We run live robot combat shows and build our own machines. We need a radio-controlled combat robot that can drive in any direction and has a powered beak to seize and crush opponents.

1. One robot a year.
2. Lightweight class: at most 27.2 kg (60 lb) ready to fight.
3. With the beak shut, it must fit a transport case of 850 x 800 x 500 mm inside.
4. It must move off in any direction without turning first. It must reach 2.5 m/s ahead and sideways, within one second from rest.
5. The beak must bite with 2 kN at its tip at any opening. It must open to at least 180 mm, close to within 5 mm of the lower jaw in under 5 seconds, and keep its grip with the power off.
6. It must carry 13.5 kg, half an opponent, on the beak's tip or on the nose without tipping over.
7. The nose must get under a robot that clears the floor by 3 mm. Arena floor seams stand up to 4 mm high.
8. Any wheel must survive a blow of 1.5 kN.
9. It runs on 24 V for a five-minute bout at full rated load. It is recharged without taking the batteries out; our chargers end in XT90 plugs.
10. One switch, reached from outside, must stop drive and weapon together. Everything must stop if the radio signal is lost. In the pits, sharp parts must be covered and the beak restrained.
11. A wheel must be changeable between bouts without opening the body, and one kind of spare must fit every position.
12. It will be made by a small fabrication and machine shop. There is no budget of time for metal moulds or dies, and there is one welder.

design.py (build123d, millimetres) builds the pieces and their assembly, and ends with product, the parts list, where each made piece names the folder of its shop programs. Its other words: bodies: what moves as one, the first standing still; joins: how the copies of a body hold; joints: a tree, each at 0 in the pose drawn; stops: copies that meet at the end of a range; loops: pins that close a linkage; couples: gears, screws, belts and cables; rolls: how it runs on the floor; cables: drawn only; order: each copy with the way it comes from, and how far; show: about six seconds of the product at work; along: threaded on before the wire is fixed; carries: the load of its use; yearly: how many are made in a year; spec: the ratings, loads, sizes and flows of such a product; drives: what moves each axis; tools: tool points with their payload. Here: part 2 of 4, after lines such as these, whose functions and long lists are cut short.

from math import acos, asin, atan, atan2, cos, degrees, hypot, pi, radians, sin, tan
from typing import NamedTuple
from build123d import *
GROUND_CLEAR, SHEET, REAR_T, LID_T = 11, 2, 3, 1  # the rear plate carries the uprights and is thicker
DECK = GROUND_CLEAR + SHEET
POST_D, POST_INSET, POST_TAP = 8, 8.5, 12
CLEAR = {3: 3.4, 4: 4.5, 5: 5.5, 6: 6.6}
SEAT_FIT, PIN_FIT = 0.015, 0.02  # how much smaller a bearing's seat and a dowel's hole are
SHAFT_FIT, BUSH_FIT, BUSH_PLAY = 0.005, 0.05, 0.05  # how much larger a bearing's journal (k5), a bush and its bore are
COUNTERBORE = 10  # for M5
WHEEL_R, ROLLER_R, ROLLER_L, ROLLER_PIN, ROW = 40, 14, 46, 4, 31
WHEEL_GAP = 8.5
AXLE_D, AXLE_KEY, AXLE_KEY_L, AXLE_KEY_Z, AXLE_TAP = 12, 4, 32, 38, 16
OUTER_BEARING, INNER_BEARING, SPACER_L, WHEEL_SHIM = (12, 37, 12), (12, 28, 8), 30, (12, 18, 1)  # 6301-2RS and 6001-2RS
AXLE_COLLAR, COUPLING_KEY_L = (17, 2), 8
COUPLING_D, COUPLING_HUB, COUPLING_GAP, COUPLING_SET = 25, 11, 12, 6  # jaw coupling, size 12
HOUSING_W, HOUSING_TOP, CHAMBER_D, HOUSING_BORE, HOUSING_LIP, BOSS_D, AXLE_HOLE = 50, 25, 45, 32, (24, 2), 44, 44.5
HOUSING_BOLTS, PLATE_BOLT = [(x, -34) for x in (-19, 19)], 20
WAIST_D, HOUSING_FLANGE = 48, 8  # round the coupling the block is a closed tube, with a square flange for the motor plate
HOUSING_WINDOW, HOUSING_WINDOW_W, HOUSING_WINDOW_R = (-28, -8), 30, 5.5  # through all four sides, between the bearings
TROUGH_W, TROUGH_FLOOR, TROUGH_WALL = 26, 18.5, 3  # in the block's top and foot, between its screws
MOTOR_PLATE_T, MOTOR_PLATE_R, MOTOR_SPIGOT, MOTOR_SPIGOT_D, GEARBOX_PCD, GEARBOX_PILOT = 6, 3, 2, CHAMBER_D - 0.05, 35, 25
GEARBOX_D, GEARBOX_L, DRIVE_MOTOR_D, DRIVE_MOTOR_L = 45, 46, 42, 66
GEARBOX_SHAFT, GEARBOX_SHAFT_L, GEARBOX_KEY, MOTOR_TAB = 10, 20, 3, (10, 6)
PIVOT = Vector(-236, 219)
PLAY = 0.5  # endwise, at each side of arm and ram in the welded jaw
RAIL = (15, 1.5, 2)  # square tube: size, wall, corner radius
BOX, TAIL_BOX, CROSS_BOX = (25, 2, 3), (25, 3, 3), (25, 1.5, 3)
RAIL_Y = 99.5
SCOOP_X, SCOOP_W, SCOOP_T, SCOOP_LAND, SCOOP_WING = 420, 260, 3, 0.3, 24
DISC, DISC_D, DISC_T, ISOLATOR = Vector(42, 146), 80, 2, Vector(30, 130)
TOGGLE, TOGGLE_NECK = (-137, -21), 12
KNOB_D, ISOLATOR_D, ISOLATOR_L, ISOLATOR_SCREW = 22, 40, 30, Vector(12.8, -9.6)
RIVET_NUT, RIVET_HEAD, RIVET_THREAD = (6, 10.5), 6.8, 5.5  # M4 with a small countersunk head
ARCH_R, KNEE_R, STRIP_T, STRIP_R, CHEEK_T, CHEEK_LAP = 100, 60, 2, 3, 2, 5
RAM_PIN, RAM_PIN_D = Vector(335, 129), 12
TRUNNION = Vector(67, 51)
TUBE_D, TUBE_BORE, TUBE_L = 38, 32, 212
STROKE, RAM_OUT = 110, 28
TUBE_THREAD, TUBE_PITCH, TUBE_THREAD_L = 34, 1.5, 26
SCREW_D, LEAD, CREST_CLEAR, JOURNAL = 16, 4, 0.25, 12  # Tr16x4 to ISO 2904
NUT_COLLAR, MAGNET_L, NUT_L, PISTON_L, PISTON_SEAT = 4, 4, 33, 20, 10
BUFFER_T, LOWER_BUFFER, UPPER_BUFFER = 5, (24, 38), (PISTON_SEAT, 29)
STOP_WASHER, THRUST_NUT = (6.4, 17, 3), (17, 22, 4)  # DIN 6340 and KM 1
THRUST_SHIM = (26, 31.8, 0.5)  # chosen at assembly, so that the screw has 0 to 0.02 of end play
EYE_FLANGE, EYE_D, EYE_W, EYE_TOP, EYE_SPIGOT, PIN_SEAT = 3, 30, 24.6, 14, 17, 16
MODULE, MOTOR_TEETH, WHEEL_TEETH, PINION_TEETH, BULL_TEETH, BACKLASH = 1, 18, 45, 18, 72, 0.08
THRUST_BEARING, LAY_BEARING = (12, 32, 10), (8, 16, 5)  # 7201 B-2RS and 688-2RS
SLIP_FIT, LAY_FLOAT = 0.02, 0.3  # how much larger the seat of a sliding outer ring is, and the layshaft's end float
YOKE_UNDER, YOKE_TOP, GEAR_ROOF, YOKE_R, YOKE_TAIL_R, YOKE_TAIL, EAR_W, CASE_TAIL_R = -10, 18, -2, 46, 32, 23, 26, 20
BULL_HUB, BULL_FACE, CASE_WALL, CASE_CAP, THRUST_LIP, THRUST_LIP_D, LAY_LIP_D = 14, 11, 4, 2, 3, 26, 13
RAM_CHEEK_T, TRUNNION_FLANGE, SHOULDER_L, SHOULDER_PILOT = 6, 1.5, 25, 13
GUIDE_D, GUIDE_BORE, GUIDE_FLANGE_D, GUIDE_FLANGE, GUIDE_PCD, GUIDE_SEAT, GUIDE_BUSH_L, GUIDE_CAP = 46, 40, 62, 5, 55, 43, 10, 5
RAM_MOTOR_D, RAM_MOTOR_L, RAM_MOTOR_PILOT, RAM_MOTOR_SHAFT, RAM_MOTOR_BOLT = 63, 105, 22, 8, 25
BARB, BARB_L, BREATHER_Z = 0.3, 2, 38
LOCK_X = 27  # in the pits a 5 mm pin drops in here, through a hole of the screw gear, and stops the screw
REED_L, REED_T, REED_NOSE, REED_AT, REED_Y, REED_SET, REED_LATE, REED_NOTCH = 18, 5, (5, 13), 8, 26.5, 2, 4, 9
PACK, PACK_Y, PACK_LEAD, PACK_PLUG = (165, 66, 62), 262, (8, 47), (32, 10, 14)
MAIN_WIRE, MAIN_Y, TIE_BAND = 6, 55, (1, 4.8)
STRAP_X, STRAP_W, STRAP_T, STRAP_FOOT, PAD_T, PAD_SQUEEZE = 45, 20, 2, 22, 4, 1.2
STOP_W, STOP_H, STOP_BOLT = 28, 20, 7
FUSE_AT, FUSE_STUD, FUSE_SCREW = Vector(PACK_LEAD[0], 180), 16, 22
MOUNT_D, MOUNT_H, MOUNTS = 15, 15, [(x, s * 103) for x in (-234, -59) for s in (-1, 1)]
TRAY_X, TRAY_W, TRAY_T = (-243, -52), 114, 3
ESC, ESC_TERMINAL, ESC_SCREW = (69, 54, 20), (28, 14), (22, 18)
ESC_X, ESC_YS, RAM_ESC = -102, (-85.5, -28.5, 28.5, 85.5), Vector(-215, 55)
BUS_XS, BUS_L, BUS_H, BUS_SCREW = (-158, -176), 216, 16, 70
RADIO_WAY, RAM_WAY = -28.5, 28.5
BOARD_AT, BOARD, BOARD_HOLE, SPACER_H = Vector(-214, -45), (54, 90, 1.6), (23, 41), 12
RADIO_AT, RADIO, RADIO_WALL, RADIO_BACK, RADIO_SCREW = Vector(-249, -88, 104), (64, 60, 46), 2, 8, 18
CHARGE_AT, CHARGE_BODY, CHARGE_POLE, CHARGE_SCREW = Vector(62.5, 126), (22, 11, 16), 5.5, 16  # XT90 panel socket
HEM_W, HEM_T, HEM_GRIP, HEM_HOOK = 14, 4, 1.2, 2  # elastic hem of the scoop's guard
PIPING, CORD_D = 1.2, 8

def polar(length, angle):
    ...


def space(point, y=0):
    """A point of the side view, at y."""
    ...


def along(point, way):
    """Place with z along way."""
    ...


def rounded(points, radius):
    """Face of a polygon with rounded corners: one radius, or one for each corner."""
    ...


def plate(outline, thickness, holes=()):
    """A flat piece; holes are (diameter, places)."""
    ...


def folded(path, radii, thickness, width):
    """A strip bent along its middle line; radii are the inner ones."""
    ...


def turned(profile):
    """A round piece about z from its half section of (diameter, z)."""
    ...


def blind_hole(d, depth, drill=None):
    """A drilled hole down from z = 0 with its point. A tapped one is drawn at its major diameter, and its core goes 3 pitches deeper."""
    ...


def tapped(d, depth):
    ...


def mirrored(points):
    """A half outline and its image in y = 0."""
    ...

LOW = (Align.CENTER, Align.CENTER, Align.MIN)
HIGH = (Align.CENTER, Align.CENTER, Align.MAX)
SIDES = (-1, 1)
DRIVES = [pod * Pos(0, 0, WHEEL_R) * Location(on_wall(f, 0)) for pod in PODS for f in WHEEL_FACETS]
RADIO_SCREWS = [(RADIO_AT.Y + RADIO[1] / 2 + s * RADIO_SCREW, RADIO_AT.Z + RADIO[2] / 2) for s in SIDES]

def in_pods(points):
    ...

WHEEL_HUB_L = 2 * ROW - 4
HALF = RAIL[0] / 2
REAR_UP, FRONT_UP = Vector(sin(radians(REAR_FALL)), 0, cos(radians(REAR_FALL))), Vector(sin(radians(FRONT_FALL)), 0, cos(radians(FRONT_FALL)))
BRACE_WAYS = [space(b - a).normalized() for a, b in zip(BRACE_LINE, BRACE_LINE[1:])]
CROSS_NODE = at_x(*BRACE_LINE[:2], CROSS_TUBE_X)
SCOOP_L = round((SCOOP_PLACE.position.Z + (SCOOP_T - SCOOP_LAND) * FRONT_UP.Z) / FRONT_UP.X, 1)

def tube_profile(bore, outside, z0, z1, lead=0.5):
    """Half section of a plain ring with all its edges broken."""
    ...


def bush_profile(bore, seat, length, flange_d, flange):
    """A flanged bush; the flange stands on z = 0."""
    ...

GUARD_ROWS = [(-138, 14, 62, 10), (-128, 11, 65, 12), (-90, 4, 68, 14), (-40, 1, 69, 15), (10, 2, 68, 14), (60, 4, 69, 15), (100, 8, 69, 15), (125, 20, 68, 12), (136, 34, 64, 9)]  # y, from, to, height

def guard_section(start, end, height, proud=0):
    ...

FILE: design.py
def make_scoop_guard():
    """Padded cover, in the scoop's own frame. Its elastic hems grip the scoop's ends from below and hook behind their corners."""
    hook = SCOOP_W / 2 - HEM_HOOK
    with BuildPart() as guard:
        for y, *row in GUARD_ROWS:
            with BuildSketch(Plane.XZ.offset(-y)):
                add(guard_section(*row))
        loft()
        for y, *row in (GUARD_ROWS[1], GUARD_ROWS[-2]):
            with BuildSketch(Plane.XZ.offset(-y)):
                add(guard_section(*row, PIPING))
            extrude(amount=PIPING, both=True)
        split(bisect_by=Plane((SCOOP_L, 0, SCOOP_T - SCOOP_LAND), z_dir=(-FRONT_UP.X, 0, FRONT_UP.Z)), keep=Keep.TOP)
        with Locations((SCOOP_L, 0, SCOOP_T)):
            Box(SCOOP_L + 20, SCOOP_W - 2 * HEM_W, 20, align=(Align.MAX, Align.CENTER, Align.MAX), mode=Mode.SUBTRACT)
        with BuildSketch(Plane.XY.offset(SCOOP_T)):
            add(rounded(mirrored([(0, hook), (SCOOP_WING - HEM_HOOK, hook), (SCOOP_WING, SCOOP_W / 2), (SCOOP_L, SCOOP_W / 2)]), 0))
        extrude(amount=HEM_GRIP - SCOOP_T, mode=Mode.SUBTRACT)
    return guard.part


# ---------------------------------------------------------------- wheel drive

HOUSING_FRONT, HOUSING_FOOT, BOSS_END = -SHEET, DECK - WHEEL_R, WHEEL_GAP - WHEEL_SHIM[2]
OUTER_BEARING_Z = BOSS_END - OUTER_BEARING[2]
INNER_LAND = OUTER_BEARING_Z - SPACER_L
INNER_BEARING_Z = INNER_LAND - INNER_BEARING[2]
COUPLING_FRONT = INNER_BEARING_Z - AXLE_COLLAR[1]
AXLE_BACK, AXLE_END = COUPLING_FRONT - COUPLING_HUB, WHEEL_GAP + WHEEL_HUB_L - 0.5
COUPLING_REAR, COUPLING_KEY_Z = AXLE_BACK - COUPLING_GAP - COUPLING_HUB, AXLE_BACK + COUPLING_HUB / 2
GEARBOX_Z = AXLE_BACK - COUPLING_GAP - GEARBOX_SHAFT_L
HOUSING_REAR = GEARBOX_Z + MOTOR_PLATE_T
PLATE_BOLTS = [(x * PLATE_BOLT, y * PLATE_BOLT) for x in SIDES for y in SIDES]
GEARBOX_BOLTS = [polar(GEARBOX_PCD / 2, 45 + 90 * k) for k in range(4)]
HOUSING_SCREWS = [drive * along((x, HOUSING_FOOT - SHEET, z), (0, -1, 0)) for drive in DRIVES for x, z in HOUSING_BOLTS]
PLATE_TAP, WALL_TAP, HOUSING_TAP = 10, 12, 14
WAIST_ENDS, TROUGH_ENDS = (HOUSING_REAR + HOUSING_FLANGE, INNER_BEARING_Z), (INNER_BEARING_Z + TROUGH_WALL, HOUSING_WINDOW[1])
INNER_SEAT, OUTER_SEAT = INNER_BEARING[1] - SEAT_FIT, OUTER_BEARING[1] - SEAT_FIT


def block_pocket(normal, ends, width, offset=0):
    """Outline of a window or trough between two places along the axle, on a plane this far from the axis."""
    with BuildSketch(Plane((0, 0, sum(ends) / 2), x_dir=(0, 0, 1), z_dir=normal).offset(offset)) as outline:
        RectangleRounded(ends[1] - ends[0], width, HOUSING_WINDOW_R)
    return outline.sketch.face()


def make_bearing_block():
    """Screwed to wall and floor. Its boss carries the outer bearing through the wall, close up to the wheel. Four corner posts join its two seats."""
    lip, lip_end = HOUSING_LIP[0], INNER_LAND + HOUSING_LIP[1]
    with BuildPart() as block:
        with Locations((0, HOUSING_FOOT, HOUSING_REAR)):
            Box(HOUSING_W, HOUSING_TOP - HOUSING_FOOT, HOUSING_FRONT - HOUSING_REAR, align=(Align.CENTER, Align.MIN, Align.MIN))
        add(turned([(0, HOUSING_FRONT), (BOSS_D, HOUSING_FRONT), (BOSS_D, BOSS_END - 0.5), (BOSS_D - 1, BOSS_END), (0, BOSS_END)]))
        add(turned([(0, HOUSING_REAR), (CHAMBER_D + 1, HOUSING_REAR), (CHAMBER_D, HOUSING_REAR + 0.5), (CHAMBER_D, INNER_BEARING_Z), (INNER_SEAT + 1, INNER_BEARING_Z), (INNER_SEAT, INNER_BEARING_Z + 0.5),
                    (INNER_SEAT, INNER_LAND), (lip, INNER_LAND), (lip, lip_end), (HOUSING_BORE, lip_end), (HOUSING_BORE, OUTER_BEARING_Z), (OUTER_SEAT, OUTER_BEARING_Z), (OUTER_SEAT, BOSS_END - 0.5),
                    (OUTER_SEAT + 1, BOSS_END), (0, BOSS_END)]), mode=Mode.SUBTRACT)
        with BuildSketch(Plane.XY.offset(WAIST_ENDS[0])):
            Circle(HOUSING_W)
            Circle(WAIST_D / 2, mode=Mode.SUBTRACT)
        extrude(amount=WAIST_ENDS[1] - WAIST_ENDS[0], mode=Mode.SUBTRACT)
        for normal in ((1, 0, 0), (0, 1, 0)):
            extrude(block_pocket(normal, HOUSING_WINDOW, HOUSING_WINDOW_W), amount=HOUSING_W, both=True, mode=Mode.SUBTRACT)
        for s in SIDES:
            extrude(block_pocket((0, s, 0), TROUGH_ENDS, TROUGH_W, TROUGH_FLOOR), amount=HOUSING_W, dir=(0, s, 0), mode=Mode.SUBTRACT)
        with Locations(*[under(x, y, HOUSING_REAR) for x, y in PLATE_BOLTS]):
            add(tapped(4, PLATE_TAP), mode=Mode.SUBTRACT)
        with Locations(*[(x, y, HOUSING_FRONT) for x, y in PLATE_BOLTS]):
            add(tapped(5, WALL_TAP), mode=Mode.SUBTRACT)
        with Locations(*[along((x, y, z), (0, y, 0)) for x, z in HOUSING_BOLTS for y in (HOUSING_FOOT, HOUSING_TOP)]):
            add(tapped(6, HOUSING_TAP), mode=Mode.SUBTRACT)
    return block.part


def make_motor_plate():
    """Its spigot centres it in the bearing block; the gearbox's pilot and bolt circle are the maker's standard."""
    with BuildPart() as flange:
        with BuildSketch():
            RectangleRounded(HOUSING_W, HOUSING_W, MOTOR_PLATE_R)
        extrude(amount=MOTOR_PLATE_T)
        top = MOTOR_PLATE_T + MOTOR_SPIGOT
        add(turned([(0, MOTOR_PLATE_T), (MOTOR_SPIGOT_D, MOTOR_PLATE_T), (MOTOR_SPIGOT_D, top - 0.3), (MOTOR_SPIGOT_D - 0.6, top), (0, top)]))
        Hole(GEARBOX_PILOT / 2)
        with Locations(*GEARBOX_BOLTS):
            Hole(CLEAR[5] / 2)
        with Locations(*PLATE_BOLTS):
            Hole(CLEAR[4] / 2)
    return flange.part


def keyseat(width, length, depth):
    """A round-ended seat along z, sunk from x = 0 towards -x."""
    with BuildPart() as seat:
        with BuildSketch(Plane.YZ.offset(-depth)):
            SlotOverall(length, width, rotation=90)
        extrude(amount=depth + 1)
    return seat.part


KEY_DEPTH = {2: 1.2, 3: 1.8, 4: 2.5}  # shaft side, to DIN 6885
KEY_RISE = {2: 1, 3: 1.4, 4: 1.8}  # hub side
AXLE_SEAT, WHEEL_SEAT, COUPLING_SEAT = AXLE_D + SHAFT_FIT, AXLE_D - 0.03, GEARBOX_SHAFT - 0.02
AXLE_PROFILE = [(0, AXLE_BACK), (GEARBOX_SHAFT - 1, AXLE_BACK), (COUPLING_SEAT, AXLE_BACK + 0.5), (COUPLING_SEAT, COUPLING_FRONT), (AXLE_COLLAR[0], COUPLING_FRONT), (AXLE_COLLAR[0], INNER_BEARING_Z),
                (AXLE_SEAT, INNER_BEARING_Z), (AXLE_SEAT, BOSS_END), (WHEEL_SEAT, WHEEL_GAP), (WHEEL_SEAT, AXLE_END - 0.8), (AXLE_D - 1.6, AXLE_END), (0, AXLE_END)]


def make_axle():
    """Keyed to the wheel at one end and to the coupling at the other."""
    with BuildPart() as axle:
        add(turned(AXLE_PROFILE))
        with Locations((0, 0, AXLE_END)):
            add(tapped(6, AXLE_TAP), mode=Mode.SUBTRACT)
        with Locations((AXLE_D / 2, 0, AXLE_KEY_Z)):
            add(keyseat(AXLE_KEY, AXLE_KEY_L, KEY_DEPTH[AXLE_KEY]), mode=Mode.SUBTRACT)
        with Locations((GEARBOX_SHAFT / 2, 0, COUPLING_KEY_Z)):
            add(keyseat(GEARBOX_KEY, COUPLING_KEY_L, KEY_DEPTH[GEARBOX_KEY]), mode=Mode.SUBTRACT)
    return axle.part


def coupling_jaws(count):
    with BuildSketch() as jaws:
        with PolarLocations(0, count, 90):
            Polygon((0, 0), polar(COUPLING_D, -22.5), polar(COUPLING_D, 22.5), align=None)
        Circle(COUPLING_D / 2, mode=Mode.INTERSECT)
        Circle(COUPLING_D / 4, mode=Mode.SUBTRACT)
    return jaws.sketch


def make_coupling_hub():
    """From its outer end; the keyway lies on x, the set screw opposite."""
    with BuildPart() as hub:
        Cylinder(COUPLING_D / 2, COUPLING_HUB, align=LOW)
        with BuildSketch(Plane.XY.offset(COUPLING_HUB)):
            add(coupling_jaws(2))
        extrude(amount=COUPLING_GAP - 1)
        Hole(GEARBOX_SHAFT / 2)
        Box(GEARBOX_SHAFT / 2 + KEY_RISE[GEARBOX_KEY], GEARBOX_KEY, COUPLING_HUB, align=(Align.MIN, Align.CENTER, Align.MIN), mode=Mode.SUBTRACT)
        with Locations(along((-COUPLING_D / 2, 0, COUPLING_SET), (-1, 0, 0))):
            Hole(3 / 2, COUPLING_D / 2)
    return hub.part


def make_coupling_spider():
    with BuildPart() as spider:
        with BuildSketch():
            Circle(COUPLING_D / 2)
            add(coupling_jaws(4), mode=Mode.SUBTRACT)
            Circle(4, mode=Mode.SUBTRACT)
        extrude(amount=COUPLING_GAP)
    return spider.part


SPACER_PROFILE = tube_profile(AXLE_D + 0.2, 16, 0, SPACER_L, 0.3)


def make_axle_sleeve():
    return turned(SPACER_PROFILE)


def make_gearmotor():
    """Planetary gearbox and motor, from the gearbox's face backward."""
    back = -GEARBOX_L - DRIVE_MOTOR_L
    with BuildPart() as case:
        add(turned([(0, back - 4), (17, back - 4), (17, back), (DRIVE_MOTOR_D - 3, back), (DRIVE_MOTOR_D, back + 1.5), (DRIVE_MOTOR_D, -GEARBOX_L), (GEARBOX_D, -GEARBOX_L), (GEARBOX_D, 0),
                    (GEARBOX_PILOT - 0.05, 0), (GEARBOX_PILOT - 0.05, 2), (GEARBOX_SHAFT + 0.05, 2), (GEARBOX_SHAFT + 0.05, -20), (0, -20)]))
        with Locations(*GEARBOX_BOLTS):
            Cylinder(5 / 2, 10, align=HIGH, mode=Mode.SUBTRACT)
        with Locations(*[(s * (MOTOR_TAB[0] + 3), 0, back) for s in SIDES]):
            Box(5, 7, MOTOR_TAB[1], align=HIGH)
    return case.part


def make_gearmotor_shaft():
    with BuildPart() as shaft:
        add(turned([(0, -19.9), (GEARBOX_SHAFT - 0.02, -19.9), (GEARBOX_SHAFT - 0.02, GEARBOX_SHAFT_L - 0.5), (GEARBOX_SHAFT - 1, GEARBOX_SHAFT_L), (0, GEARBOX_SHAFT_L)]))
        with Locations((GEARBOX_SHAFT / 2 + 0.2, 0, 11)):
            add(keyseat(GEARBOX_KEY - 0.02, 14, 2))
    return shaft.part


# ---------------------------------------------------------------- ram; z along it, x forward

RAM_REACH = (PIVOT + RAM_PIN - TRUNNION).length
RAM = Pos(space(TRUNNION)) * Rot(0, degrees(atan2((PIVOT + RAM_PIN - TRUNNION).X, (PIVOT + RAM_PIN - TRUNNION).Y)), 0)
LAY_X = -MODULE * (PINION_TEETH + BULL_TEETH) / 2
MOTOR_X = LAY_X - MODULE * (MOTOR_TEETH + WHEEL_TEETH) / 2
CHEEK_Y = RAIL_Y - HALF - RAM_CHEEK_T
EAR_Y = CHEEK_Y - TRUNNION_FLANGE - PLAY
EAR_TAP, GUIDE_TAP, CASE_TAP, DOWEL_DEPTH = SHOULDER_PILOT + 18, 9, 12, 7
# Only the upper thrust bearing, which takes the bite, is pressed into its seat; the other three outer rings slide.
UPPER_SEAT, LOWER_SEAT = (THRUST_BEARING[1] - SEAT_FIT, THRUST_BEARING[2]), (THRUST_BEARING[1] + SLIP_FIT, THRUST_BEARING[2] + THRUST_SHIM[2])
LAY_SEAT_D, LAY_RELIEF = LAY_BEARING[1] + SLIP_FIT, LAY_BEARING[2] + 1.3
GEAR_ROOMS = [(0, MODULE * BULL_TEETH / 2 + 2), (LAY_X, MODULE * WHEEL_TEETH / 2 + 2), (MOTOR_X, RAM_MOTOR_PILOT / 2)]
THRUST_TOP, LAY_TOP, CASE_FLOOR = GEAR_ROOF + THRUST_BEARING[2], GEAR_ROOF + 10.5, GEAR_ROOF - BULL_HUB
CASE_UNDER, LOWER_THRUST_Z = CASE_FLOOR - CASE_WALL, CASE_FLOOR - THRUST_BEARING[2]
SCREW_FOOT = LOWER_THRUST_Z - THRUST_NUT[2] - 0.5
CASE_SUMP = SCREW_FOOT - 1
CASE_BOTTOM = CASE_SUMP - CASE_CAP
CASE_BOLTS = [(42, 0), (0, 42), (0, -42), (-38, 29), (-38, -29), (-92, 0)]
CASE_DOWELS = [polar(42, 45), polar(42, 240)]
GUIDE_BOLTS = [polar(GUIDE_PCD / 2, 45 + 90 * k) for k in range(4)]
RAM_MOTOR_BOLTS, MOTOR_SINK, MOTOR_NOTCH = [(MOTOR_X, s * RAM_MOTOR_BOLT) for s in SIDES], 14, COUNTERBORE + 2
GUIDE_FLOOR = THRUST_TOP + THRUST_LIP
NUT_HOME = GUIDE_FLOOR + BUFFER_T
NUT_Z, BUFFER_Z = NUT_HOME + RAM_OUT, NUT_HOME + STROKE + NUT_L
PISTON_Z = BUFFER_Z + BUFFER_T
TUBE_Z = NUT_Z + NUT_COLLAR + MAGNET_L
EYE_Z = TUBE_Z + TUBE_L
EYE_PIN = RAM_REACH - EYE_Z
GUIDE_TOP = NUT_HOME + STROKE + NUT_COLLAR + MAGNET_L
PINION_Z = GEAR_ROOF + 0.5 - YOKE_TOP  # from the motor's face
LAY_TURN = 180 / PINION_TEETH
MOTOR_TURN = 180 / MOTOR_TEETH - ((LAY_TURN - 180) % (360 / WHEEL_TEETH) - 360 / WHEEL_TEETH) * WHEEL_TEETH / MOTOR_TEETH


def pear(radius, x, tail):
    """Two circles, at 0 and at x < 0, with their common tangents."""
    turn = 90 + degrees(asin((radius - tail) / -x))
    a, b = polar(radius, turn), Vector(x, 0) + polar(tail, turn)
    with BuildSketch() as outline:
        with BuildLine():
            ThreePointArc((a.X, -a.Y), (radius, 0), a)
            Line(a, b)
            ThreePointArc(b, (x - tail, 0), (b.X, -b.Y))
            Line((b.X, -b.Y), (a.X, -a.Y))
        make_face()
    return outline.face()


def yoke_outline(root=8.5):
    with BuildSketch() as outline:
        add(pear(YOKE_R, MOTOR_X, YOKE_TAIL_R))
        Rectangle(EAR_W, 2 * EAR_Y)
        with Locations((MOTOR_X - YOKE_TAIL, 0)):
            Rectangle(YOKE_R, 2 * YOKE_R, align=(Align.MAX, Align.CENTER), mode=Mode.SUBTRACT)
        if root:
            fillet([v for v in outline.vertices() if abs(abs(v.X) - EAR_W / 2) < 0.01 and abs(v.Y) < YOKE_R + 1], root)
    return outline.face()


def case_outline():
    return pear(YOKE_R, MOTOR_X, CASE_TAIL_R)


def case_boss():
    return pear(THRUST_BEARING[1] / 2 + 5, LAY_X, LAY_BEARING[1] / 2 + 5)


def seat(diameter, depth, lead=0.4):
    """A flat-bottomed bore down from z = 0, with a lead-in."""
    return turned([(0, 0), (diameter + 2 * lead, 0), (diameter, -lead), (diameter, -depth), (0, -depth)])


def under(x, y, z):
    """Place whose z points down."""
    return Pos(x, y, z) * Rot(180, 0, 0)


def make_ram_yoke():
    """Upper half of the gearbox: it carries motor, guide and thrust bearing, and its ears are bored for the trunnion screws' shoulders."""
    with BuildPart() as yoke:
        with BuildSketch(Plane.XY.offset(YOKE_UNDER)):
            add(yoke_outline())
        extrude(amount=YOKE_TOP - YOKE_UNDER)
        Hole(THRUST_LIP_D / 2)
        with Locations((MOTOR_X, 0)):
            Hole(RAM_MOTOR_PILOT / 2)
        with Locations((LOCK_X, 0)):
            Hole(CLEAR[5] / 2)  # for the lock pin
        for (x, radius), roof in zip(GEAR_ROOMS, (GEAR_ROOF, LAY_TOP)):
            with Locations((x, 0, YOKE_UNDER)):
                Cylinder(radius, roof - YOKE_UNDER, align=LOW, mode=Mode.SUBTRACT)
        for place, room in ((Pos(0, 0, YOKE_TOP), seat(GUIDE_D, YOKE_TOP - GUIDE_FLOOR)), (under(0, 0, GEAR_ROOF), seat(*UPPER_SEAT)),
                            (under(LAY_X, 0, LAY_TOP), seat(LAY_SEAT_D, LAY_BEARING[2] + LAY_FLOAT)), (under(LAY_X, 0, LAY_TOP), seat(LAY_LIP_D, LAY_RELIEF))):
            with Locations(place):
                add(room, mode=Mode.SUBTRACT)
        with Locations((0, REED_Y, GUIDE_FLOOR)):
            Cylinder(REED_NOTCH / 2, YOKE_TOP - GUIDE_FLOOR, align=LOW, mode=Mode.SUBTRACT)  # for the lower switch's nose
        with Locations(*[under(x, y, YOKE_UNDER) for x, y in RAM_MOTOR_BOLTS]):
            CounterBoreHole(CLEAR[5] / 2, COUNTERBORE / 2, MOTOR_SINK, YOKE_TOP - YOKE_UNDER)
        with Locations(*[under(x, y, YOKE_UNDER) for x, y in CASE_BOLTS]):
            add(tapped(4, CASE_TAP), mode=Mode.SUBTRACT)
        with Locations(*[under(p.X, p.Y, YOKE_UNDER) for p in CASE_DOWELS]):
            add(blind_hole(4 - PIN_FIT, DOWEL_DEPTH), mode=Mode.SUBTRACT)
        with Locations(*[Pos(p.X, p.Y, YOKE_TOP) for p in GUIDE_BOLTS]):
            add(tapped(4, GUIDE_TAP), mode=Mode.SUBTRACT)
        with Locations(*[along((0, s * EAR_Y, 0), (0, s, 0)) for s in SIDES]):
            add(seat(RAM_PIN_D, SHOULDER_PILOT), mode=Mode.SUBTRACT)
            add(tapped(10, EAR_TAP), mode=Mode.SUBTRACT)
    return yoke.part


def make_gearcase():
    """Lies on the yoke metal to metal, with a film of flange sealant, and shuts in the screw's foot and its locknut."""
    with BuildPart() as case:
        with BuildSketch(Plane.XY.offset(CASE_UNDER)):
            add(case_outline())
        extrude(amount=YOKE_UNDER - CASE_UNDER)
        with BuildSketch(Plane.XY.offset(CASE_BOTTOM)):
            add(case_boss())
        extrude(amount=CASE_UNDER - CASE_BOTTOM)
        for x, radius in GEAR_ROOMS:
            with Locations((x, 0, CASE_FLOOR)):
                Cylinder(radius, YOKE_UNDER - CASE_FLOOR, align=LOW, mode=Mode.SUBTRACT)
        for x, room in ((0, seat(*LOWER_SEAT)), (0, seat(THRUST_LIP_D, CASE_FLOOR - CASE_SUMP)), (LAY_X, seat(LAY_SEAT_D, LAY_BEARING[2])), (LAY_X, seat(LAY_LIP_D, LAY_RELIEF))):
            with Locations((x, 0, CASE_FLOOR)):
                add(room, mode=Mode.SUBTRACT)
        with Locations(*CASE_BOLTS):
            Hole(CLEAR[4] / 2)
        with Locations(*CASE_DOWELS):
            Hole((4 + PIN_FIT) / 2)
        with Locations(*RAM_MOTOR_BOLTS):
            Hole(MOTOR_NOTCH / 2)  # the motor comes off with the case shut
    return case.part


def toothed(teeth):
    """Involute spur outline at 20 degrees, with a tooth on x."""
    pitch = MODULE * teeth / 2
    base, root, tip = pitch * cos(radians(20)), pitch - 1.25 * MODULE, pitch + MODULE
    involute = lambda r: degrees(tan(a := acos(min(base / r, 1))) - a)
    half = lambda r: degrees((pi * MODULE / 2 - BACKLASH) / 2 / pitch) + involute(pitch) - involute(r)
    radii = [root, *[pitch + MODULE * k for k in (-0.8, -0.4, 0, 0.5)], tip]
    flank = [(r, half(r) + degrees(0.15 * MODULE / r) * (r == root)) for r in radii]
    edges = []
    for k in range(teeth):
        at, step = 360 * k / teeth, 360 / teeth
        edges += [Edge.make_spline([polar(r, at - a) for r, a in flank]), Edge.make_three_point_arc(*[polar(tip, at + s * half(tip)) for s in (-1, 0, 1)]), Edge.make_spline([polar(r, at + a) for r, a in flank[::-1]]),
                  Edge.make_three_point_arc(*[polar(root, at + a) for a in (flank[0][1], step / 2, step - flank[0][1])])]
    return Face(Wire(edges))


class Gear(NamedTuple):
    teeth: int
    face: tuple
    bore: float
    key: int
    hub: float = 0


MOTOR_PINION = Gear(MOTOR_TEETH, (0, 10), RAM_MOTOR_SHAFT - 0.02, 2)
LAY_WHEEL = Gear(WHEEL_TEETH, (0, 9), 10, 3)
BULL_GEAR = Gear(BULL_TEETH, (1, 1 + BULL_FACE), JOURNAL, 4, BULL_HUB)
BULL_HUB_D, BULL_HOLES, BULL_HOLE_D = 18, [polar(23.5, 60 * k) for k in range(6)], 14


def gear_blank(gear):
    tip, top = MODULE * (gear.teeth + 2), gear.hub or gear.face[1]
    rim = [(tip, z) for z in gear.face]
    if gear.hub:
        rim = [(BULL_HUB_D, 0), (BULL_HUB_D, gear.face[0]), *rim, (BULL_HUB_D, gear.face[1]), (BULL_HUB_D, top)]
    return [(gear.bore + 0.6, 0), *rim, (gear.bore + 0.6, top), (gear.bore, top - 0.3), (gear.bore, 0.3)]


def keyed_gear(gear):
    top = gear.hub or gear.face[1]
    with BuildPart() as wheel:
        with BuildSketch():
            add(toothed(gear.teeth))
        extrude(amount=top)
        add(turned([(d + 1 if d > MODULE * gear.teeth else d, z) for d, z in gear_blank(gear)]), mode=Mode.INTERSECT)
        if gear.hub:
            with Locations(*BULL_HOLES):
                Hole(BULL_HOLE_D / 2)
        Box(round(gear.bore) / 2 + KEY_RISE[gear.key], gear.key, top, align=(Align.MIN, Align.CENTER, Align.MIN), mode=Mode.SUBTRACT)
    return wheel.part


def make_motor_pinion():
    return keyed_gear(MOTOR_PINION)


def make_layshaft_wheel():
    return keyed_gear(LAY_WHEEL)


def make_screw_gear():
    return keyed_gear(BULL_GEAR)


LAY_FACE = (CASE_FLOOR + 0.5, GEAR_ROOF)
LAY_ENDS = (CASE_FLOOR - LAY_BEARING[2], LAY_TOP + LAY_BEARING[2])
LAY_KEY_Z, LAY_KEY_L, LAY_WHEEL_SEAT, LAY_JOURNAL = GEAR_ROOF + 5, 8, LAY_WHEEL.bore + 0.02, LAY_BEARING[0] + SHAFT_FIT


def lay_profile(pinion):
    journal, seat_d = LAY_JOURNAL, LAY_WHEEL_SEAT
    return [(0, LAY_ENDS[0]), (journal - 1, LAY_ENDS[0]), (journal, LAY_ENDS[0] + 0.5), (journal, CASE_FLOOR), (journal + 2, CASE_FLOOR), (journal + 2, LAY_FACE[0]), (pinion, LAY_FACE[0]), (pinion, LAY_FACE[1]),
            (seat_d, LAY_FACE[1]), (seat_d, LAY_TOP - 0.3), (seat_d - 0.3, LAY_TOP), (journal, LAY_TOP), (journal, LAY_ENDS[1] - 0.5), (journal - 1, LAY_ENDS[1]), (0, LAY_ENDS[1])]


def make_layshaft():
    """The second stage's pinion is cut on it."""
    with BuildPart() as shaft:
        add(turned(lay_profile(MODULE * (PINION_TEETH - 4))))
        with BuildSketch(Plane.XY.offset(LAY_FACE[0])):
            add(toothed(PINION_TEETH))
        extrude(amount=LAY_FACE[1] - LAY_FACE[0])
        with Locations((LAY_WHEEL.bore / 2, 0, LAY_KEY_Z)):
            add(keyseat(LAY_WHEEL.key, LAY_KEY_L, KEY_DEPTH[LAY_WHEEL.key]), mode=Mode.SUBTRACT)
    return shaft.part


SCREW_TOP, SCREW_COLLAR_D, SCREW_CORE, SCREW_TAP = PISTON_Z + PISTON_L, 18, SCREW_D - LEAD - 2 * CREST_CLEAR, 11
SCREW_KEY_Z, SCREW_KEY_L, SCREW_SEAT = CASE_FLOOR + BULL_HUB / 2, 12, JOURNAL + SHAFT_FIT
LOCK_RELIEF = (LOWER_THRUST_Z - 0.2, LOWER_THRUST_Z + 1.8, JOURNAL - 1.5)
SCREW_RELIEF = (GUIDE_FLOOR, GUIDE_FLOOR + 2 * LEAD, SCREW_CORE - 0.2)
SCREW_PROFILE = [(0, SCREW_FOOT), (JOURNAL - 1.4, SCREW_FOOT), (JOURNAL, SCREW_FOOT + 0.7), (JOURNAL, LOCK_RELIEF[0]), (SCREW_SEAT, LOCK_RELIEF[1]), (SCREW_SEAT, THRUST_TOP), (SCREW_COLLAR_D, THRUST_TOP), (SCREW_COLLAR_D, GUIDE_FLOOR),
                 (SCREW_D, GUIDE_FLOOR), (SCREW_D, BUFFER_Z - 1.5), (SCREW_D - 3, BUFFER_Z), (PISTON_SEAT - 0.03, BUFFER_Z), (PISTON_SEAT - 0.03, SCREW_TOP - 0.5), (PISTON_SEAT - 1, SCREW_TOP), (0, SCREW_TOP)]


def groove(z0, z1, inside, outside):
    return turned([(inside, z0), (outside, z0), (outside, z1), (inside, z1)])


def make_ram_screw():
    with BuildPart() as screw:
        add(turned(SCREW_PROFILE))
        for relief in (LOCK_RELIEF, SCREW_RELIEF):
            add(groove(*relief, SCREW_D + 1), mode=Mode.SUBTRACT)
        with Locations((JOURNAL / 2, 0, SCREW_KEY_Z)):
            add(keyseat(BULL_GEAR.key, SCREW_KEY_L, KEY_DEPTH[BULL_GEAR.key]), mode=Mode.SUBTRACT)
        with Locations((0, 0, SCREW_TOP)):
            add(tapped(6, SCREW_TAP), mode=Mode.SUBTRACT)
    return screw.part


NUT_RELIEF = (NUT_COLLAR + MAGNET_L - 0.5, NUT_COLLAR + MAGNET_L + 2.5, TUBE_THREAD - 2.2)
NUT_MAJOR = SCREW_D + 2 * CREST_CLEAR
NUT_PROFILE = [(NUT_MAJOR, 0), (TUBE_D - 1.1, 0), (TUBE_D - 0.1, 0.5), (TUBE_D - 0.1, NUT_COLLAR), (TUBE_THREAD, NUT_COLLAR), (TUBE_THREAD, NUT_L - 1), (TUBE_THREAD - 2, NUT_L), (NUT_MAJOR, NUT_L)]
TUBE_PROFILE = [(TUBE_THREAD, 0), (TUBE_D - 0.6, 0), (TUBE_D, 0.3), (TUBE_D, TUBE_L - 0.3), (TUBE_D - 0.6, TUBE_L), (TUBE_THREAD, TUBE_L), (TUBE_THREAD, TUBE_L - TUBE_THREAD_L), (TUBE_BORE, TUBE_L - TUBE_THREAD_L), (TUBE_BORE, TUBE_THREAD_L), (TUBE_THREAD, TUBE_THREAD_L)]
PISTON_PROFILE = tube_profile(PISTON_SEAT, TUBE_BORE - 0.4, 0, PISTON_L)
EYE_RELIEF = (-3, 0, TUBE_THREAD - 2.2)
EYE_PROFILE = [(0, -EYE_SPIGOT), (TUBE_THREAD - 2, -EYE_SPIGOT), (TUBE_THREAD, 1 - EYE_SPIGOT), (TUBE_THREAD, 0), (TUBE_D - 1, 0), (TUBE_D - 1, EYE_FLANGE - 0.5), (TUBE_D - 2, EYE_FLANGE), (EYE_D, EYE_FLANGE), (EYE_D, EYE_PIN + EYE_TOP - 5), (EYE_D - 10, EYE_PIN + EYE_TOP), (0, EYE_PIN + EYE_TOP)]
EYE_BUSH_PROFILE = tube_profile(RAM_PIN_D + BUSH_PLAY, PIN_SEAT + BUSH_FIT, -EYE_W / 2, EYE_W / 2, 0.3)
TRUNNION_BUSH_PROFILE = bush_profile(RAM_PIN_D + BUSH_PLAY, PIN_SEAT, RAM_CHEEK_T, 22, TRUNNION_FLANGE)
PIN_GRIP = BOX[0] + 4 * CHEEK_T + 0.8

PIN_GROOVE = (-PIN_GRIP - 1.15, -PIN_GRIP, 9)  # for an E-clip to DIN 6799
RAM_PIN_PROFILE = [(0, -PIN_GRIP - 4), (RAM_PIN_D - 1.2, -PIN_GRIP - 4), (RAM_PIN_D - 0.04, -PIN_GRIP - 3.2), (RAM_PIN_D - 0.04, 0), (17, 0), (17, 1), (16, 1.5), (0, 1.5)]
GUIDE_PROFILE = [(GUIDE_BORE, GUIDE_FLOOR + 0.2), (GUIDE_D - 1, GUIDE_FLOOR + 0.2), (GUIDE_D - 0.05, GUIDE_FLOOR + 0.7), (GUIDE_D - 0.05, YOKE_TOP), (GUIDE_FLANGE_D, YOKE_TOP), (GUIDE_FLANGE_D, YOKE_TOP + GUIDE_FLANGE), (GUIDE_D, YOKE_TOP + GUIDE_FLANGE),
                 (GUIDE_D, GUIDE_TOP), (GUIDE_SEAT + 0.6, GUIDE_TOP), (GUIDE_SEAT, GUIDE_TOP - 0.3), (GUIDE_SEAT, GUIDE_TOP - GUIDE_BUSH_L - 0.5), (GUIDE_BORE, GUIDE_TOP - GUIDE_BUSH_L - 0.5)]
WIPER_GROOVE = (1.2, 3.8, TUBE_D + 3.3)  # for an O-ring 38 x 2
GUIDE_BUSH_PROFILE = bush_profile(TUBE_D + 0.25, GUIDE_SEAT + 2 * BARB, GUIDE_BUSH_L, GUIDE_D, GUIDE_CAP)
GUIDE_BUSH_NECK = (BARB_L - GUIDE_BUSH_L, 0, GUIDE_SEAT + BUSH_FIT)
BARB_GROOVE = (GUIDE_TOP - GUIDE_BUSH_L - 0.5, GUIDE_TOP - GUIDE_BUSH_L + BARB_L + 0.2, GUIDE_SEAT + 3 * BARB)
# Each reed lies in its switch's nose and is closed at rest. The magnet opens it from 5 mm away and keeps it open into the buffer:
# the upper one 5 mm before its buffer, the lower one 1 mm before, so that the beak shuts. A broken lead stops the ram too.
REED_Z = [NUT_HOME + NUT_COLLAR + MAGNET_L / 2 + travel - s * (REED_AT + REED_L / 2) for travel, s in zip((-REED_LATE, STROKE), SIDES)]
REED_SEATS = [Location(Plane((0, GUIDE_D / 2, z), x_dir=(0, 0, s), z_dir=(0, 1, 0))) for s, z in zip(SIDES, REED_Z)]
BREATHER = along((0, -GUIDE_D / 2, BREATHER_Z), (0, -1, 0))


def make_ram_nut():
    with BuildPart() as nut:
        add(turned(NUT_PROFILE))
        add(groove(*NUT_RELIEF, TUBE_D), mode=Mode.SUBTRACT)
    return nut.part


def make_ram_tube():
    return turned(TUBE_PROFILE)


def make_screw_piston():
    """Runs in the tube on the screw's end, and backs the upper buffer."""
    return turned(PISTON_PROFILE)


def make_lower_buffer():
    """Rubber of 90 Shore A, like the upper one: it takes the rotor's run-on if the nut overruns its switch."""
    return washer(*LOWER_BUFFER, BUFFER_T)


def make_upper_buffer():
    return washer(*UPPER_BUFFER, BUFFER_T)


def make_ram_eye():
    with BuildPart() as eye:
        add(turned(EYE_PROFILE))
        add(groove(*EYE_RELIEF, TUBE_D), mode=Mode.SUBTRACT)
        with Locations(*[(0, s * (EYE_W / 2 + 5), EYE_FLANGE) for s in SIDES]):
            Box(EYE_D, 10, 2 * EYE_PIN, align=LOW, mode=Mode.SUBTRACT)
        with Locations((0, 0, EYE_PIN)):
            Cylinder(PIN_SEAT / 2, EYE_D, rotation=(90, 0, 0), mode=Mode.SUBTRACT)
    return eye.part


def make_eye_bush():
    return turned(EYE_BUSH_PROFILE)


def make_trunnion_bush():
    return turned(TRUNNION_BUSH_PROFILE)


def make_ram_pin():
    with BuildPart() as pin:
        add(turned(RAM_PIN_PROFILE))
        add(groove(*PIN_GROOVE, RAM_PIN_D + 1), mode=Mode.SUBTRACT)
    return pin.part


def make_ram_guide():
    with BuildPart() as guide:
        add(turned(GUIDE_PROFILE))
        with Locations(*[Pos(p.X, p.Y, YOKE_TOP + GUIDE_FLANGE) for p in GUIDE_BOLTS]):
            Hole(CLEAR[4] / 2, GUIDE_FLANGE)
        with Locations((0, REED_Y, YOKE_TOP + GUIDE_FLANGE)):
            Hole((REED_NOSE[0] + 1) / 2, GUIDE_FLANGE)  # for the lower switch's nose
        with Locations((LOCK_X, 0, YOKE_TOP + GUIDE_FLANGE)):
            Hole(CLEAR[5] / 2, GUIDE_FLANGE)  # for the lock pin
        with Locations(*REED_SEATS, BREATHER):
            Hole(3 / 2, 5)
        add(groove(*BARB_GROOVE[:2], GUIDE_BORE, BARB_GROOVE[2]), mode=Mode.SUBTRACT)
    return guide.part


def make_guide_bush():
    """Its barb snaps into the guide's groove, so that the wiper's drag cannot draw it out."""
    with BuildPart() as bush:
        add(turned(GUIDE_BUSH_PROFILE))
        add(groove(*GUIDE_BUSH_NECK, GUIDE_D), mode=Mode.SUBTRACT)
        add(groove(*WIPER_GROOVE[:2], TUBE_D, WIPER_GROOVE[2]), mode=Mode.SUBTRACT)
    return bush.part


def make_ram_cheek():
    """Lapped on post and lower rail; drawn about the trunnion."""
    outline = rounded([(-45, 37), (-45, 24), (-11, -15), (15, -15), (15, 9), (6.5, 13), (6.5, 53), (-8, 53)], [3, 6, 12, 12, 4, 3, 3, 3])
    return plate(outline, RAM_CHEEK_T, [(PIN_SEAT, [(0, 0)])])


RAM_MOTOR_LEADS = [Vector(-RAM_MOTOR_D / 2 - 2, s * 12, RAM_MOTOR_L - 22) for s in SIDES]


def make_ram_motor():
    """From its face upward."""
    with BuildPart() as motor:
        add(turned([(0, 20), (RAM_MOTOR_SHAFT + 0.05, 20), (RAM_MOTOR_SHAFT + 0.05, -3), (RAM_MOTOR_PILOT - 0.05, -3), (RAM_MOTOR_PILOT - 0.05, 0), (RAM_MOTOR_D - 2, 0), (RAM_MOTOR_D, 1), (RAM_MOTOR_D, RAM_MOTOR_L - 8),
                    (RAM_MOTOR_D - 8, RAM_MOTOR_L - 4), (26, RAM_MOTOR_L - 4), (22, RAM_MOTOR_L), (0, RAM_MOTOR_L)]))
        with Locations(*[(0, s * RAM_MOTOR_BOLT) for s in SIDES]):
            Cylinder(5 / 2, 10, align=LOW, mode=Mode.SUBTRACT)
        with Locations(*[along(p, (-1, 0, 0)) for p in RAM_MOTOR_LEADS]):
            Cylinder(4, 8, align=HIGH)
    return motor.part


def make_ram_motor_shaft():
    end = PINION_Z
    with BuildPart() as shaft:
        add(turned([(0, end), (RAM_MOTOR_SHAFT - 1, end), (RAM_MOTOR_SHAFT, end + 0.5), (RAM_MOTOR_SHAFT, 19.9), (0, 19.9)]))
        with Locations((RAM_MOTOR_SHAFT / 2 - 0.2, 0, end + 5)):
            add(keyseat(MOTOR_PINION.key - 0.02, 8, 1))
    return shaft.part


def make_end_switch():
    """Reed switch with a saddle for the guide and a slot to set it by; z outward, its nose along x."""
    with BuildPart() as switch:
        with Locations((0, 0, REED_T)):
            Box(REED_L, 10, REED_T + 1, align=HIGH)
        with Locations(Pos(REED_L / 2 - 2, 0, REED_Y - GUIDE_D / 2) * Rot(0, 90, 0)):
            Cylinder(REED_NOSE[0] / 2, REED_NOSE[1] + 2, align=LOW)
        with Locations((0, 0, -GUIDE_D / 2)):
            Cylinder(GUIDE_D / 2, REED_L, rotation=(0, 90, 0), mode=Mode.SUBTRACT)
        with BuildSketch():
            SlotCenterToCenter(2 * REED_SET, CLEAR[3])
        extrude(amount=REED_T, both=True, mode=Mode.SUBTRACT)
    return switch.part


def make_breather():
    return turned([(0, -3), (3, -3), (3, 0), (6, 0), (6, 5), (5, 6.5), (0, 6.5)])


def make_thrust_locknut():
    face, outside, height = THRUST_NUT
    with BuildPart() as nut:
        add(turned([(JOURNAL, 0), (face, 0), (outside, 1.4), (outside, height), (JOURNAL, height)]))
        with PolarLocations(outside / 2, 4):
            Box(3, 3, height, align=LOW, mode=Mode.SUBTRACT)
    return nut.part


# ---------------------------------------------------------------- electrics

ISOLATOR_STUDS = [Vector(-8, -8), Vector(8, 8)]
MAIN_Z = ISOLATOR.Y + ISOLATOR_STUDS[1].Y
TRAY_Z = DECK + MOUNT_H
TRAY_TOP = TRAY_Z + TRAY_T
STRAP_TOP = PACK[2] + PAD_T - PAD_SQUEEZE
STRAP_LEG = PACK[1] / 2 + 0.5 + STRAP_T / 2
STRAP_PATH = [Vector(x, z + STRAP_T / 2) for x, z in ((-STRAP_LEG - STRAP_FOOT, 0), (-STRAP_LEG, 0), (-STRAP_LEG, STRAP_TOP), (STRAP_LEG, STRAP_TOP), (STRAP_LEG, 0), (STRAP_LEG + STRAP_FOOT, 0))]
STRAP_BOLT = STRAP_LEG + STRAP_FOOT - 7
STRAP_BOLTS = [Vector(a * STRAP_X, b * STRAP_BOLT - PACK_Y) for a in SIDES for b in SIDES]
STOP_PATH = [Vector(PACK[0] / 2 + 0.3 + STRAP_T / 2 + x, z) for x, z in ((STRAP_FOOT, STRAP_T / 2), (0, STRAP_T / 2), (0, STOP_H))]
STOP_BOLTS = [Vector(a * (STOP_PATH[0].X - 7), b * STOP_BOLT - PACK_Y) for a in SIDES for b in SIDES]
FUSE_SCREWS = [FUSE_AT + Vector(0, s * FUSE_SCREW) for s in SIDES]
STUDS = in_pods(STRAP_BOLTS + STOP_BOLTS)
ESCS = [*[Pos(ESC_X, y, TRAY_TOP) for y in ESC_YS], Pos(RAM_ESC.X, RAM_ESC.Y, TRAY_TOP) * Rot(0, 0, 90)]
ESC_SCREWS = [(s * ESC_SCREW[0], s * ESC_SCREW[1]) for s in SIDES]
BOARD_HOLES = [Vector(a * BOARD_HOLE[0], b * BOARD_HOLE[1]) for a in SIDES for b in SIDES]
BOARD_Z = TRAY_TOP + SPACER_H
TRAY_SCREWS = [*[((esc * Pos(p)).position.X, (esc * Pos(p)).position.Y) for esc in ESCS for p in ESC_SCREWS], *[(x, s * BUS_SCREW) for x in BUS_XS for s in SIDES], *[((BOARD_AT + p).X, (BOARD_AT + p).Y) for p in BOARD_HOLES]]
# Middles of the mixer's keyed sockets, from the middle of the board
SOCKETS = {**{f"J{3 + k}": Vector(20, -28 + 14 * k) for k in range(5)}, "J1": Vector(-7, -39), "J2": Vector(-20, 22), "J8": Vector(-3, 39)}


def make_battery_pack():
    """Ten D cells in two rows, in a shrink sleeve."""
    with BuildPart() as pack:
        with BuildSketch():
            RectangleRounded(*PACK[:2], PACK[1] / 4)
        extrude(amount=PACK[2])
        fillet(pack.edges().filter_by(Plane.XY), 2)
        with Locations((0, (PACK[1] + PACK_PLUG[1]) / 2, PACK_LEAD[1])):
            Box(*PACK_PLUG)
    return pack.part


def make_battery_strap():
    with BuildPart() as strap:
        add(folded(STRAP_PATH, [STRAP_T] * 4, STRAP_T, STRAP_W))
        with Locations(*[along((s * STRAP_BOLT, STRAP_T, STRAP_W / 2), (0, 1, 0)) for s in SIDES]):
            Hole(CLEAR[4] / 2, STRAP_T)
    return strap.part


def make_battery_stop():
    with BuildPart() as stop:
        add(folded(STOP_PATH, [STRAP_T], STRAP_T, STOP_W))
        with Locations(*[along((STOP_BOLTS[-1].X, STRAP_T, STOP_W / 2 + s * STOP_BOLT), (0, 1, 0)) for s in SIDES]):
            Hole(CLEAR[4] / 2, STRAP_T)
    return stop.part


def make_battery_pad():
    with BuildSketch() as pad:
        RectangleRounded(STRAP_W, PACK[1] - 6, 1)
    return plate(pad.sketch, PAD_T)


def tray_outline():
    return rounded(mirrored([(x, TRAY_W) for x in TRAY_X]), 6)


def make_tray():
    return plate(tray_outline(), TRAY_T, [(CLEAR[4], MOUNTS), (CLEAR[3], TRAY_SCREWS)])


def make_mixer_board():
    with BuildSketch() as outline:
        Rectangle(*BOARD[:2])
    return plate(outline.sketch, BOARD[2], [(3.2, BOARD_HOLES)])


def make_radio_box():
    """Open towards the middle of the robot; x forward from the rear plate."""
    with BuildPart() as box:
        with BuildSketch(Plane.XZ):
            RectangleRounded(RADIO[0], RADIO[2], 3, align=(Align.MIN, Align.MIN))
        extrude(amount=-RADIO[1])
        with BuildSketch(Plane.XZ.offset(-RADIO_WALL)):
            with Locations((RADIO_BACK, RADIO_WALL)):
                RectangleRounded(RADIO[0] - RADIO_BACK - RADIO_WALL, RADIO[2] - 2 * RADIO_WALL, 1, align=(Align.MIN, Align.MIN))
        extrude(amount=-RADIO[1], mode=Mode.SUBTRACT)
        with Locations(*[along((0, y - RADIO_AT.Y, z - RADIO_AT.Z), (-1, 0, 0)) for y, z in RADIO_SCREWS]):
            Hole(2.3 / 2, RADIO_BACK)
    return box.part


RECEIVER = (46, 52, 22)


def make_receiver():
    with BuildPart() as receiver:
        Box(*RECEIVER, align=LOW)
        chamfer(receiver.edges().filter_by(Axis.Y), 1.5)
        with Locations((-10, RECEIVER[1] / 2, 11)):
            Box(18, 4, 8)  # servo socket
    return receiver.part


def make_speed_controller():
    """Supply terminals and signal socket at -x, motor terminals at +x, a fan between them."""
    with BuildPart() as esc:
        with BuildSketch():
            RectangleRounded(*ESC[:2], 3)
        extrude(amount=ESC[2])
        with BuildSketch(Plane.XY.offset(ESC[2])):
            RectangleRounded(40, 40, 4)
        extrude(amount=16)
        with BuildSketch(Plane.XY.offset(ESC[2] + 16)):
            Circle(18.5)
            Circle(10, mode=Mode.SUBTRACT)
            with PolarLocations(14, 4):
                Rectangle(10, 2, mode=Mode.SUBTRACT)
        extrude(amount=-6, mode=Mode.SUBTRACT)
        with Locations(*[(a * ESC_TERMINAL[0], b * ESC_TERMINAL[1], ESC[2]) for a in SIDES for b in SIDES]):
            Cylinder(4.5, 4, align=LOW)
        with Locations((-ESC_TERMINAL[0], 0, ESC[2])):
            Box(5, 10, 4, align=LOW)
        with Locations(*ESC_SCREWS):
            Cylinder(3 / 2, 7, align=LOW, mode=Mode.SUBTRACT)
    return esc.part


def make_bus_bar():
    """Insulated base with a brass bar."""
    with BuildPart() as bus:
        Box(14, BUS_L, BUS_H - 4, align=LOW)
        Box(9, BUS_L - 6, BUS_H, align=LOW)
        with Locations(*[(0, s * BUS_SCREW) for s in SIDES]):
            Cylinder(3 / 2, 7, align=LOW, mode=Mode.SUBTRACT)
    return bus.part


def make_fuse_block():
    """The plus bus: a row of terminals, each behind its blade fuse."""
    with BuildPart() as block:
        add(make_bus_bar())
        with Locations((12, 0, 0)):
            Box(12, BUS_L, BUS_H - 4, align=LOW)
        with Locations(*[(12, y, BUS_H - 4) for y in (RADIO_WAY, RAM_WAY, *[y + ESC_TERMINAL[1] for y in ESC_YS])]):
            Box(4, 11, 9, align=LOW)
    return block.part


def make_post_tie():
    """Holds two main leads along y to a lid post."""
    band, width = TIE_BAND
    with BuildPart() as tie:
        Cylinder(POST_D / 2 + band, width)
        with Locations(*[Pos(s * PACK_LEAD[0], 0, 0) * Rot(90, 0, 0) for s in SIDES]):
            Cylinder(MAIN_WIRE / 2 + band - 0.2, width)
            Hole(MAIN_WIRE / 2 + 0.05)
        Hole(POST_D / 2)
    return tie.part


def make_tube_tie():
    """Holds a main lead along x over the cross tube."""
    band, width = TIE_BAND
    rise, tilt = MAIN_Z - CROSS_NODE.Y, degrees(atan2(BRACE_WAYS[0].Z, BRACE_WAYS[0].X))
    with BuildPart() as tie:
        with BuildSketch(Plane.XZ):
            RectangleRounded(RAIL[0] + 2 * band, RAIL[0] + 2 * band, RAIL[2] + band, rotation=tilt)
            Rectangle(width - 1, rise, align=(Align.CENTER, Align.MIN))
            RectangleRounded(RAIL[0], RAIL[0], RAIL[2], rotation=tilt, mode=Mode.SUBTRACT)
        extrude(amount=width / 2, both=True)
        with Locations(Pos(0, 0, rise) * Rot(0, 90, 0)):
            Cylinder(MAIN_WIRE / 2 + band, width)
            Hole(MAIN_WIRE / 2 + 0.05)
    return tie.part


def make_fuse_holder():
    with BuildPart() as holder:
        with BuildSketch():
            RectangleRounded(22, 56, 4)
        extrude(amount=14)
        Box(12, 16, 22, align=LOW)
        with Locations(*[(0, s * FUSE_STUD) for s in SIDES]):
            Cylinder(5, 22, align=LOW)
        with Locations(*[(0, s * FUSE_SCREW) for s in SIDES]):
            Cylinder(4 / 2, 7, align=LOW, mode=Mode.SUBTRACT)
    return holder.part


def make_charge_socket():
    """Its flange lies inside the rear plate, on z = 0; z points forward, x across the robot."""
    width, height, depth = CHARGE_BODY
    with BuildPart() as socket:
        with BuildSketch(Plane.XY.offset(-REAR_T)):
            RectangleRounded(width, height, 2)
        extrude(amount=REAR_T + depth)
        with BuildSketch():
            RectangleRounded(2 * CHARGE_SCREW + 9, height + 4, 4)
        extrude(amount=5)
        with Locations(*[(s * CHARGE_SCREW, 0) for s in SIDES]):
            Hole(3 / 2)
        with Locations(*[(s * CHARGE_POLE, 0, -REAR_T) for s in SIDES]):
            Cylinder(4.5 / 2, 12, align=LOW, mode=Mode.SUBTRACT)
    return socket.part


def make_isolator():
    """z from the switch disc inward."""
    with BuildPart() as body:
        add(turned([(10.1, 0), (ISOLATOR_D, 0), (ISOLATOR_D, 12), (ISOLATOR_D - 4, 14), (ISOLATOR_D - 4, ISOLATOR_L - 6), (0, ISOLATOR_L - 6), (0, 12), (14.1, 12), (14.1, 8), (10.1, 8)]))
        with Locations(*ISOLATOR_STUDS):
            Cylinder(4, ISOLATOR_L, align=LOW)
        with Locations(*[ISOLATOR_SCREW * s for s in SIDES]):
            Cylinder(4 / 2, 8, align=LOW, mode=Mode.SUBTRACT)
    return body.part


def make_isolator_knob():
    with BuildPart() as knob:
        add(turned([(0, 11.9), (14, 11.9), (14, 8.1), (10, 8.1), (10, -0.1), (KNOB_D, -0.1), (KNOB_D, -7), (0, -7)]))
        with Locations((0, 0, -7)):
            Box(KNOB_D - 2, 5, 12, align=HIGH)
    return knob.part


TOGGLE_DEEP = 22


def make_toggle_switch():
    """The panel's underside is z = 0."""
    with BuildPart() as switch:
        Box(15, 27, TOGGLE_DEEP - 4, align=HIGH)
        Cylinder(TOGGLE_NECK / 2, 11, align=LOW)
        with Locations(Pos(0, 0, 9) * Rot(-10, 0, 0)):
            add(turned([(0, 0), (3, 0), (4.6, 18), (3, 20), (0, 20)]))
        with Locations(*[(0, s * 9) for s in SIDES]):
            Box(6, 3, TOGGLE_DEEP, align=HIGH)
    return switch.part


def make_lamp():
    with BuildPart() as led:
        add(turned([(0, 0), (5.8, 0), (5.8, 1), (5, 1), (5, 6.1), (0, 6.1)]))
        with Locations((0, 0, 6.1)):
            Sphere(2.5)
        Box(3, 0.5, 4, align=HIGH)
    return led.part


def make_rubber_mount():
    with BuildPart() as mount:
        Cylinder(MOUNT_D / 2, MOUNT_H, align=LOW)
        with Locations(Pos(0, 0, MOUNT_H), Rot(180, 0, 0)):
            Hole(4 / 2, 6)
    return mount.part


def make_board_spacer():
    with BuildSketch() as hexagon:
        RegularPolygon(5.5 / 2, 6, major_radius=False)
    return plate(hexagon.sketch, SPACER_H, [(3, [(0, 0)])])


def make_cord_knot():
    with BuildPart() as knot:
        for x, tilt in ((-12, 20), (-3, -15), (6, 25), (14, -10)):
            with Locations(Pos(x, 0, 0) * Rot(0, 90, tilt)):
                Torus(7, CORD_D / 2 + 0.8)
        Cylinder(CORD_D / 2 + 1, 44, rotation=(0, 90, 0))
    return knot.part


# ---------------------------------------------------------------- standard parts

ACROSS_FLATS = {4: 7, 5: 8, 6: 10, 12: 18}


def headed(head, d, length, key, depth):
    """A screw from its head's half section, with a hexagon socket."""
    with BuildPart() as screw:
        add(turned([(0, -length), (0.8 * d, -length), (d, 0.1 * d - length), (d, 0), *head, (0, head[-1][1])]))
        with BuildSketch(Plane.XY.offset(head[-1][1])):
            RegularPolygon(key / 2, 6, major_radius=False)
        extrude(amount=-depth, mode=Mode.SUBTRACT)
    return screw.part


def cap_screw(d, length):
    head = {4: 7, 5: 8.5, 6: 10}[d]
    return headed([(head, 0), (head, 0.9 * d), (0.9 * head, d)], d, length, d - 1, 0.55 * d)


def button_screw(d, length):
    head = {3: 5.7, 4: 7.6, 5: 9.5, 6: 10.5}[d]
    return headed([(head, 0), (head, 0.08 * d), (0.9 * head, 0.22 * d), (0.72 * head, 0.41 * d), (0.48 * head, 0.55 * d)], d, length, {3: 2, 4: 2.5, 5: 3, 6: 4}[d], 0.35 * d)


def washered_screw(d, length):
    """Button head screw with a captive washer to ISO 7089; the washer's underside is z = 0."""
    outside, thickness = {3: (7, 0.5), 4: (9, 0.8)}[d]
    with BuildPart() as screw:
        Cylinder(outside / 2, thickness, align=LOW)
        with Locations((0, 0, thickness)):
            add(button_screw(d, length))
    return screw.part


def make_flush_screw():
    """ISO 10642 M4 x 8; the top of its head is z = 0."""
    with BuildPart() as screw:
        add(turned([(0, -8), (3.2, -8), (4, -7.6), (4, -2.48), (8.96, 0), (0, 0)]))
        with BuildSketch():
            RegularPolygon(2.5 / 2, 6, major_radius=False)
        extrude(amount=-1.5, mode=Mode.SUBTRACT)
    return screw.part


def make_set_screw():
    with BuildPart() as screw:
        add(turned([(0, -6), (2.3, -6), (3, -5.65), (3, 0), (0, 0)]))
        with BuildSketch():
            RegularPolygon(1.5 / 2, 6, major_radius=False)
        extrude(amount=-2, mode=Mode.SUBTRACT)
    return screw.part


def make_strap_stud():
    """Self-clinching; its flush head is z = 0."""
    return turned([(0, 0), (4, 0), (4, 11.5), (3.1, 12), (0, 12)])


def hexagon_nut(d, height, collar=0):
    flats = ACROSS_FLATS[d]
    with BuildPart() as nut:
        with BuildSketch():
            RegularPolygon(flats / 2, 6, major_radius=False)
        extrude(amount=height)
        add(turned([(0, 0), (flats, 0), (1.2 * flats, 0.08 * flats), (1.2 * flats, height - 0.08 * flats), (flats, height), (0, height)]), mode=Mode.INTERSECT)
        if collar:
            add(turned([(0, height), (0.94 * flats, height), (0.8 * flats, collar), (0, collar)]))
        Hole(d / 2)
    return nut.part


def locknut(d):
    return hexagon_nut(d, *{4: (3.2, 5), 5: (4.7, 6.2), 6: (5.2, 7)}[d])


def make_wheel_bolt():
    with BuildPart() as bolt:
        add(hexagon_nut(6, 4))
        add(turned([(0, -16), (4.8, -16), (6, -15.4), (6, 4), (0, 4)]))
    return bolt.part


def washer(bore, outside, thickness):
    return groove(0, thickness, bore, outside)


def inner_ring(bearing):
    bore, outside, width = bearing
    return groove(0, width, bore, bore + 0.32 * (outside - bore))


def outer_ring(bearing):
    bore, outside, width = bearing
    return turned([(0.68 * bore + 0.32 * outside + 0.6, 0), (outside - 0.6, 0), (outside, 0.3), (outside, width - 0.3), (outside - 0.6, width), (0.68 * bore + 0.32 * outside + 0.6, width)])


def dowel(d, length):
    return turned([(0, 0), (0.8 * d, 0), (d, 0.1 * d), (d, length - 0.1 * d), (0.8 * d, length), (0, length)])


def parallel_key(width, length):
    """To DIN 6885 A; its underside is x = 0."""
    with BuildPart() as key:
        with BuildSketch(Plane.YZ):
            SlotOverall(length, width, rotation=90)
        extrude(amount=width)
    return key.part


def shoulder_screw(d, length):
    """ISO 7379; the shoulder's end is z = 0."""
    head, height, thread_l = {8: (13, 5.5, 11), 12: (18, 9, 16)}[d]
    return headed([(d - 0.03, 0), (d - 0.03, length), (head, length), (head, length + height - 1), (head - 2, length + height)], d - 2, thread_l, d / 2, 0.55 * height)


def make_rivet_nut():
    """Its flush head is z = 0."""
    body, length = RIVET_NUT
    return turned([(4.6, 0), (RIVET_HEAD, 0), (body, (body - RIVET_HEAD) / 2), (body, -length), (4, -length), (4, RIVET_THREAD - length), (4.6, RIVET_THREAD - length)])
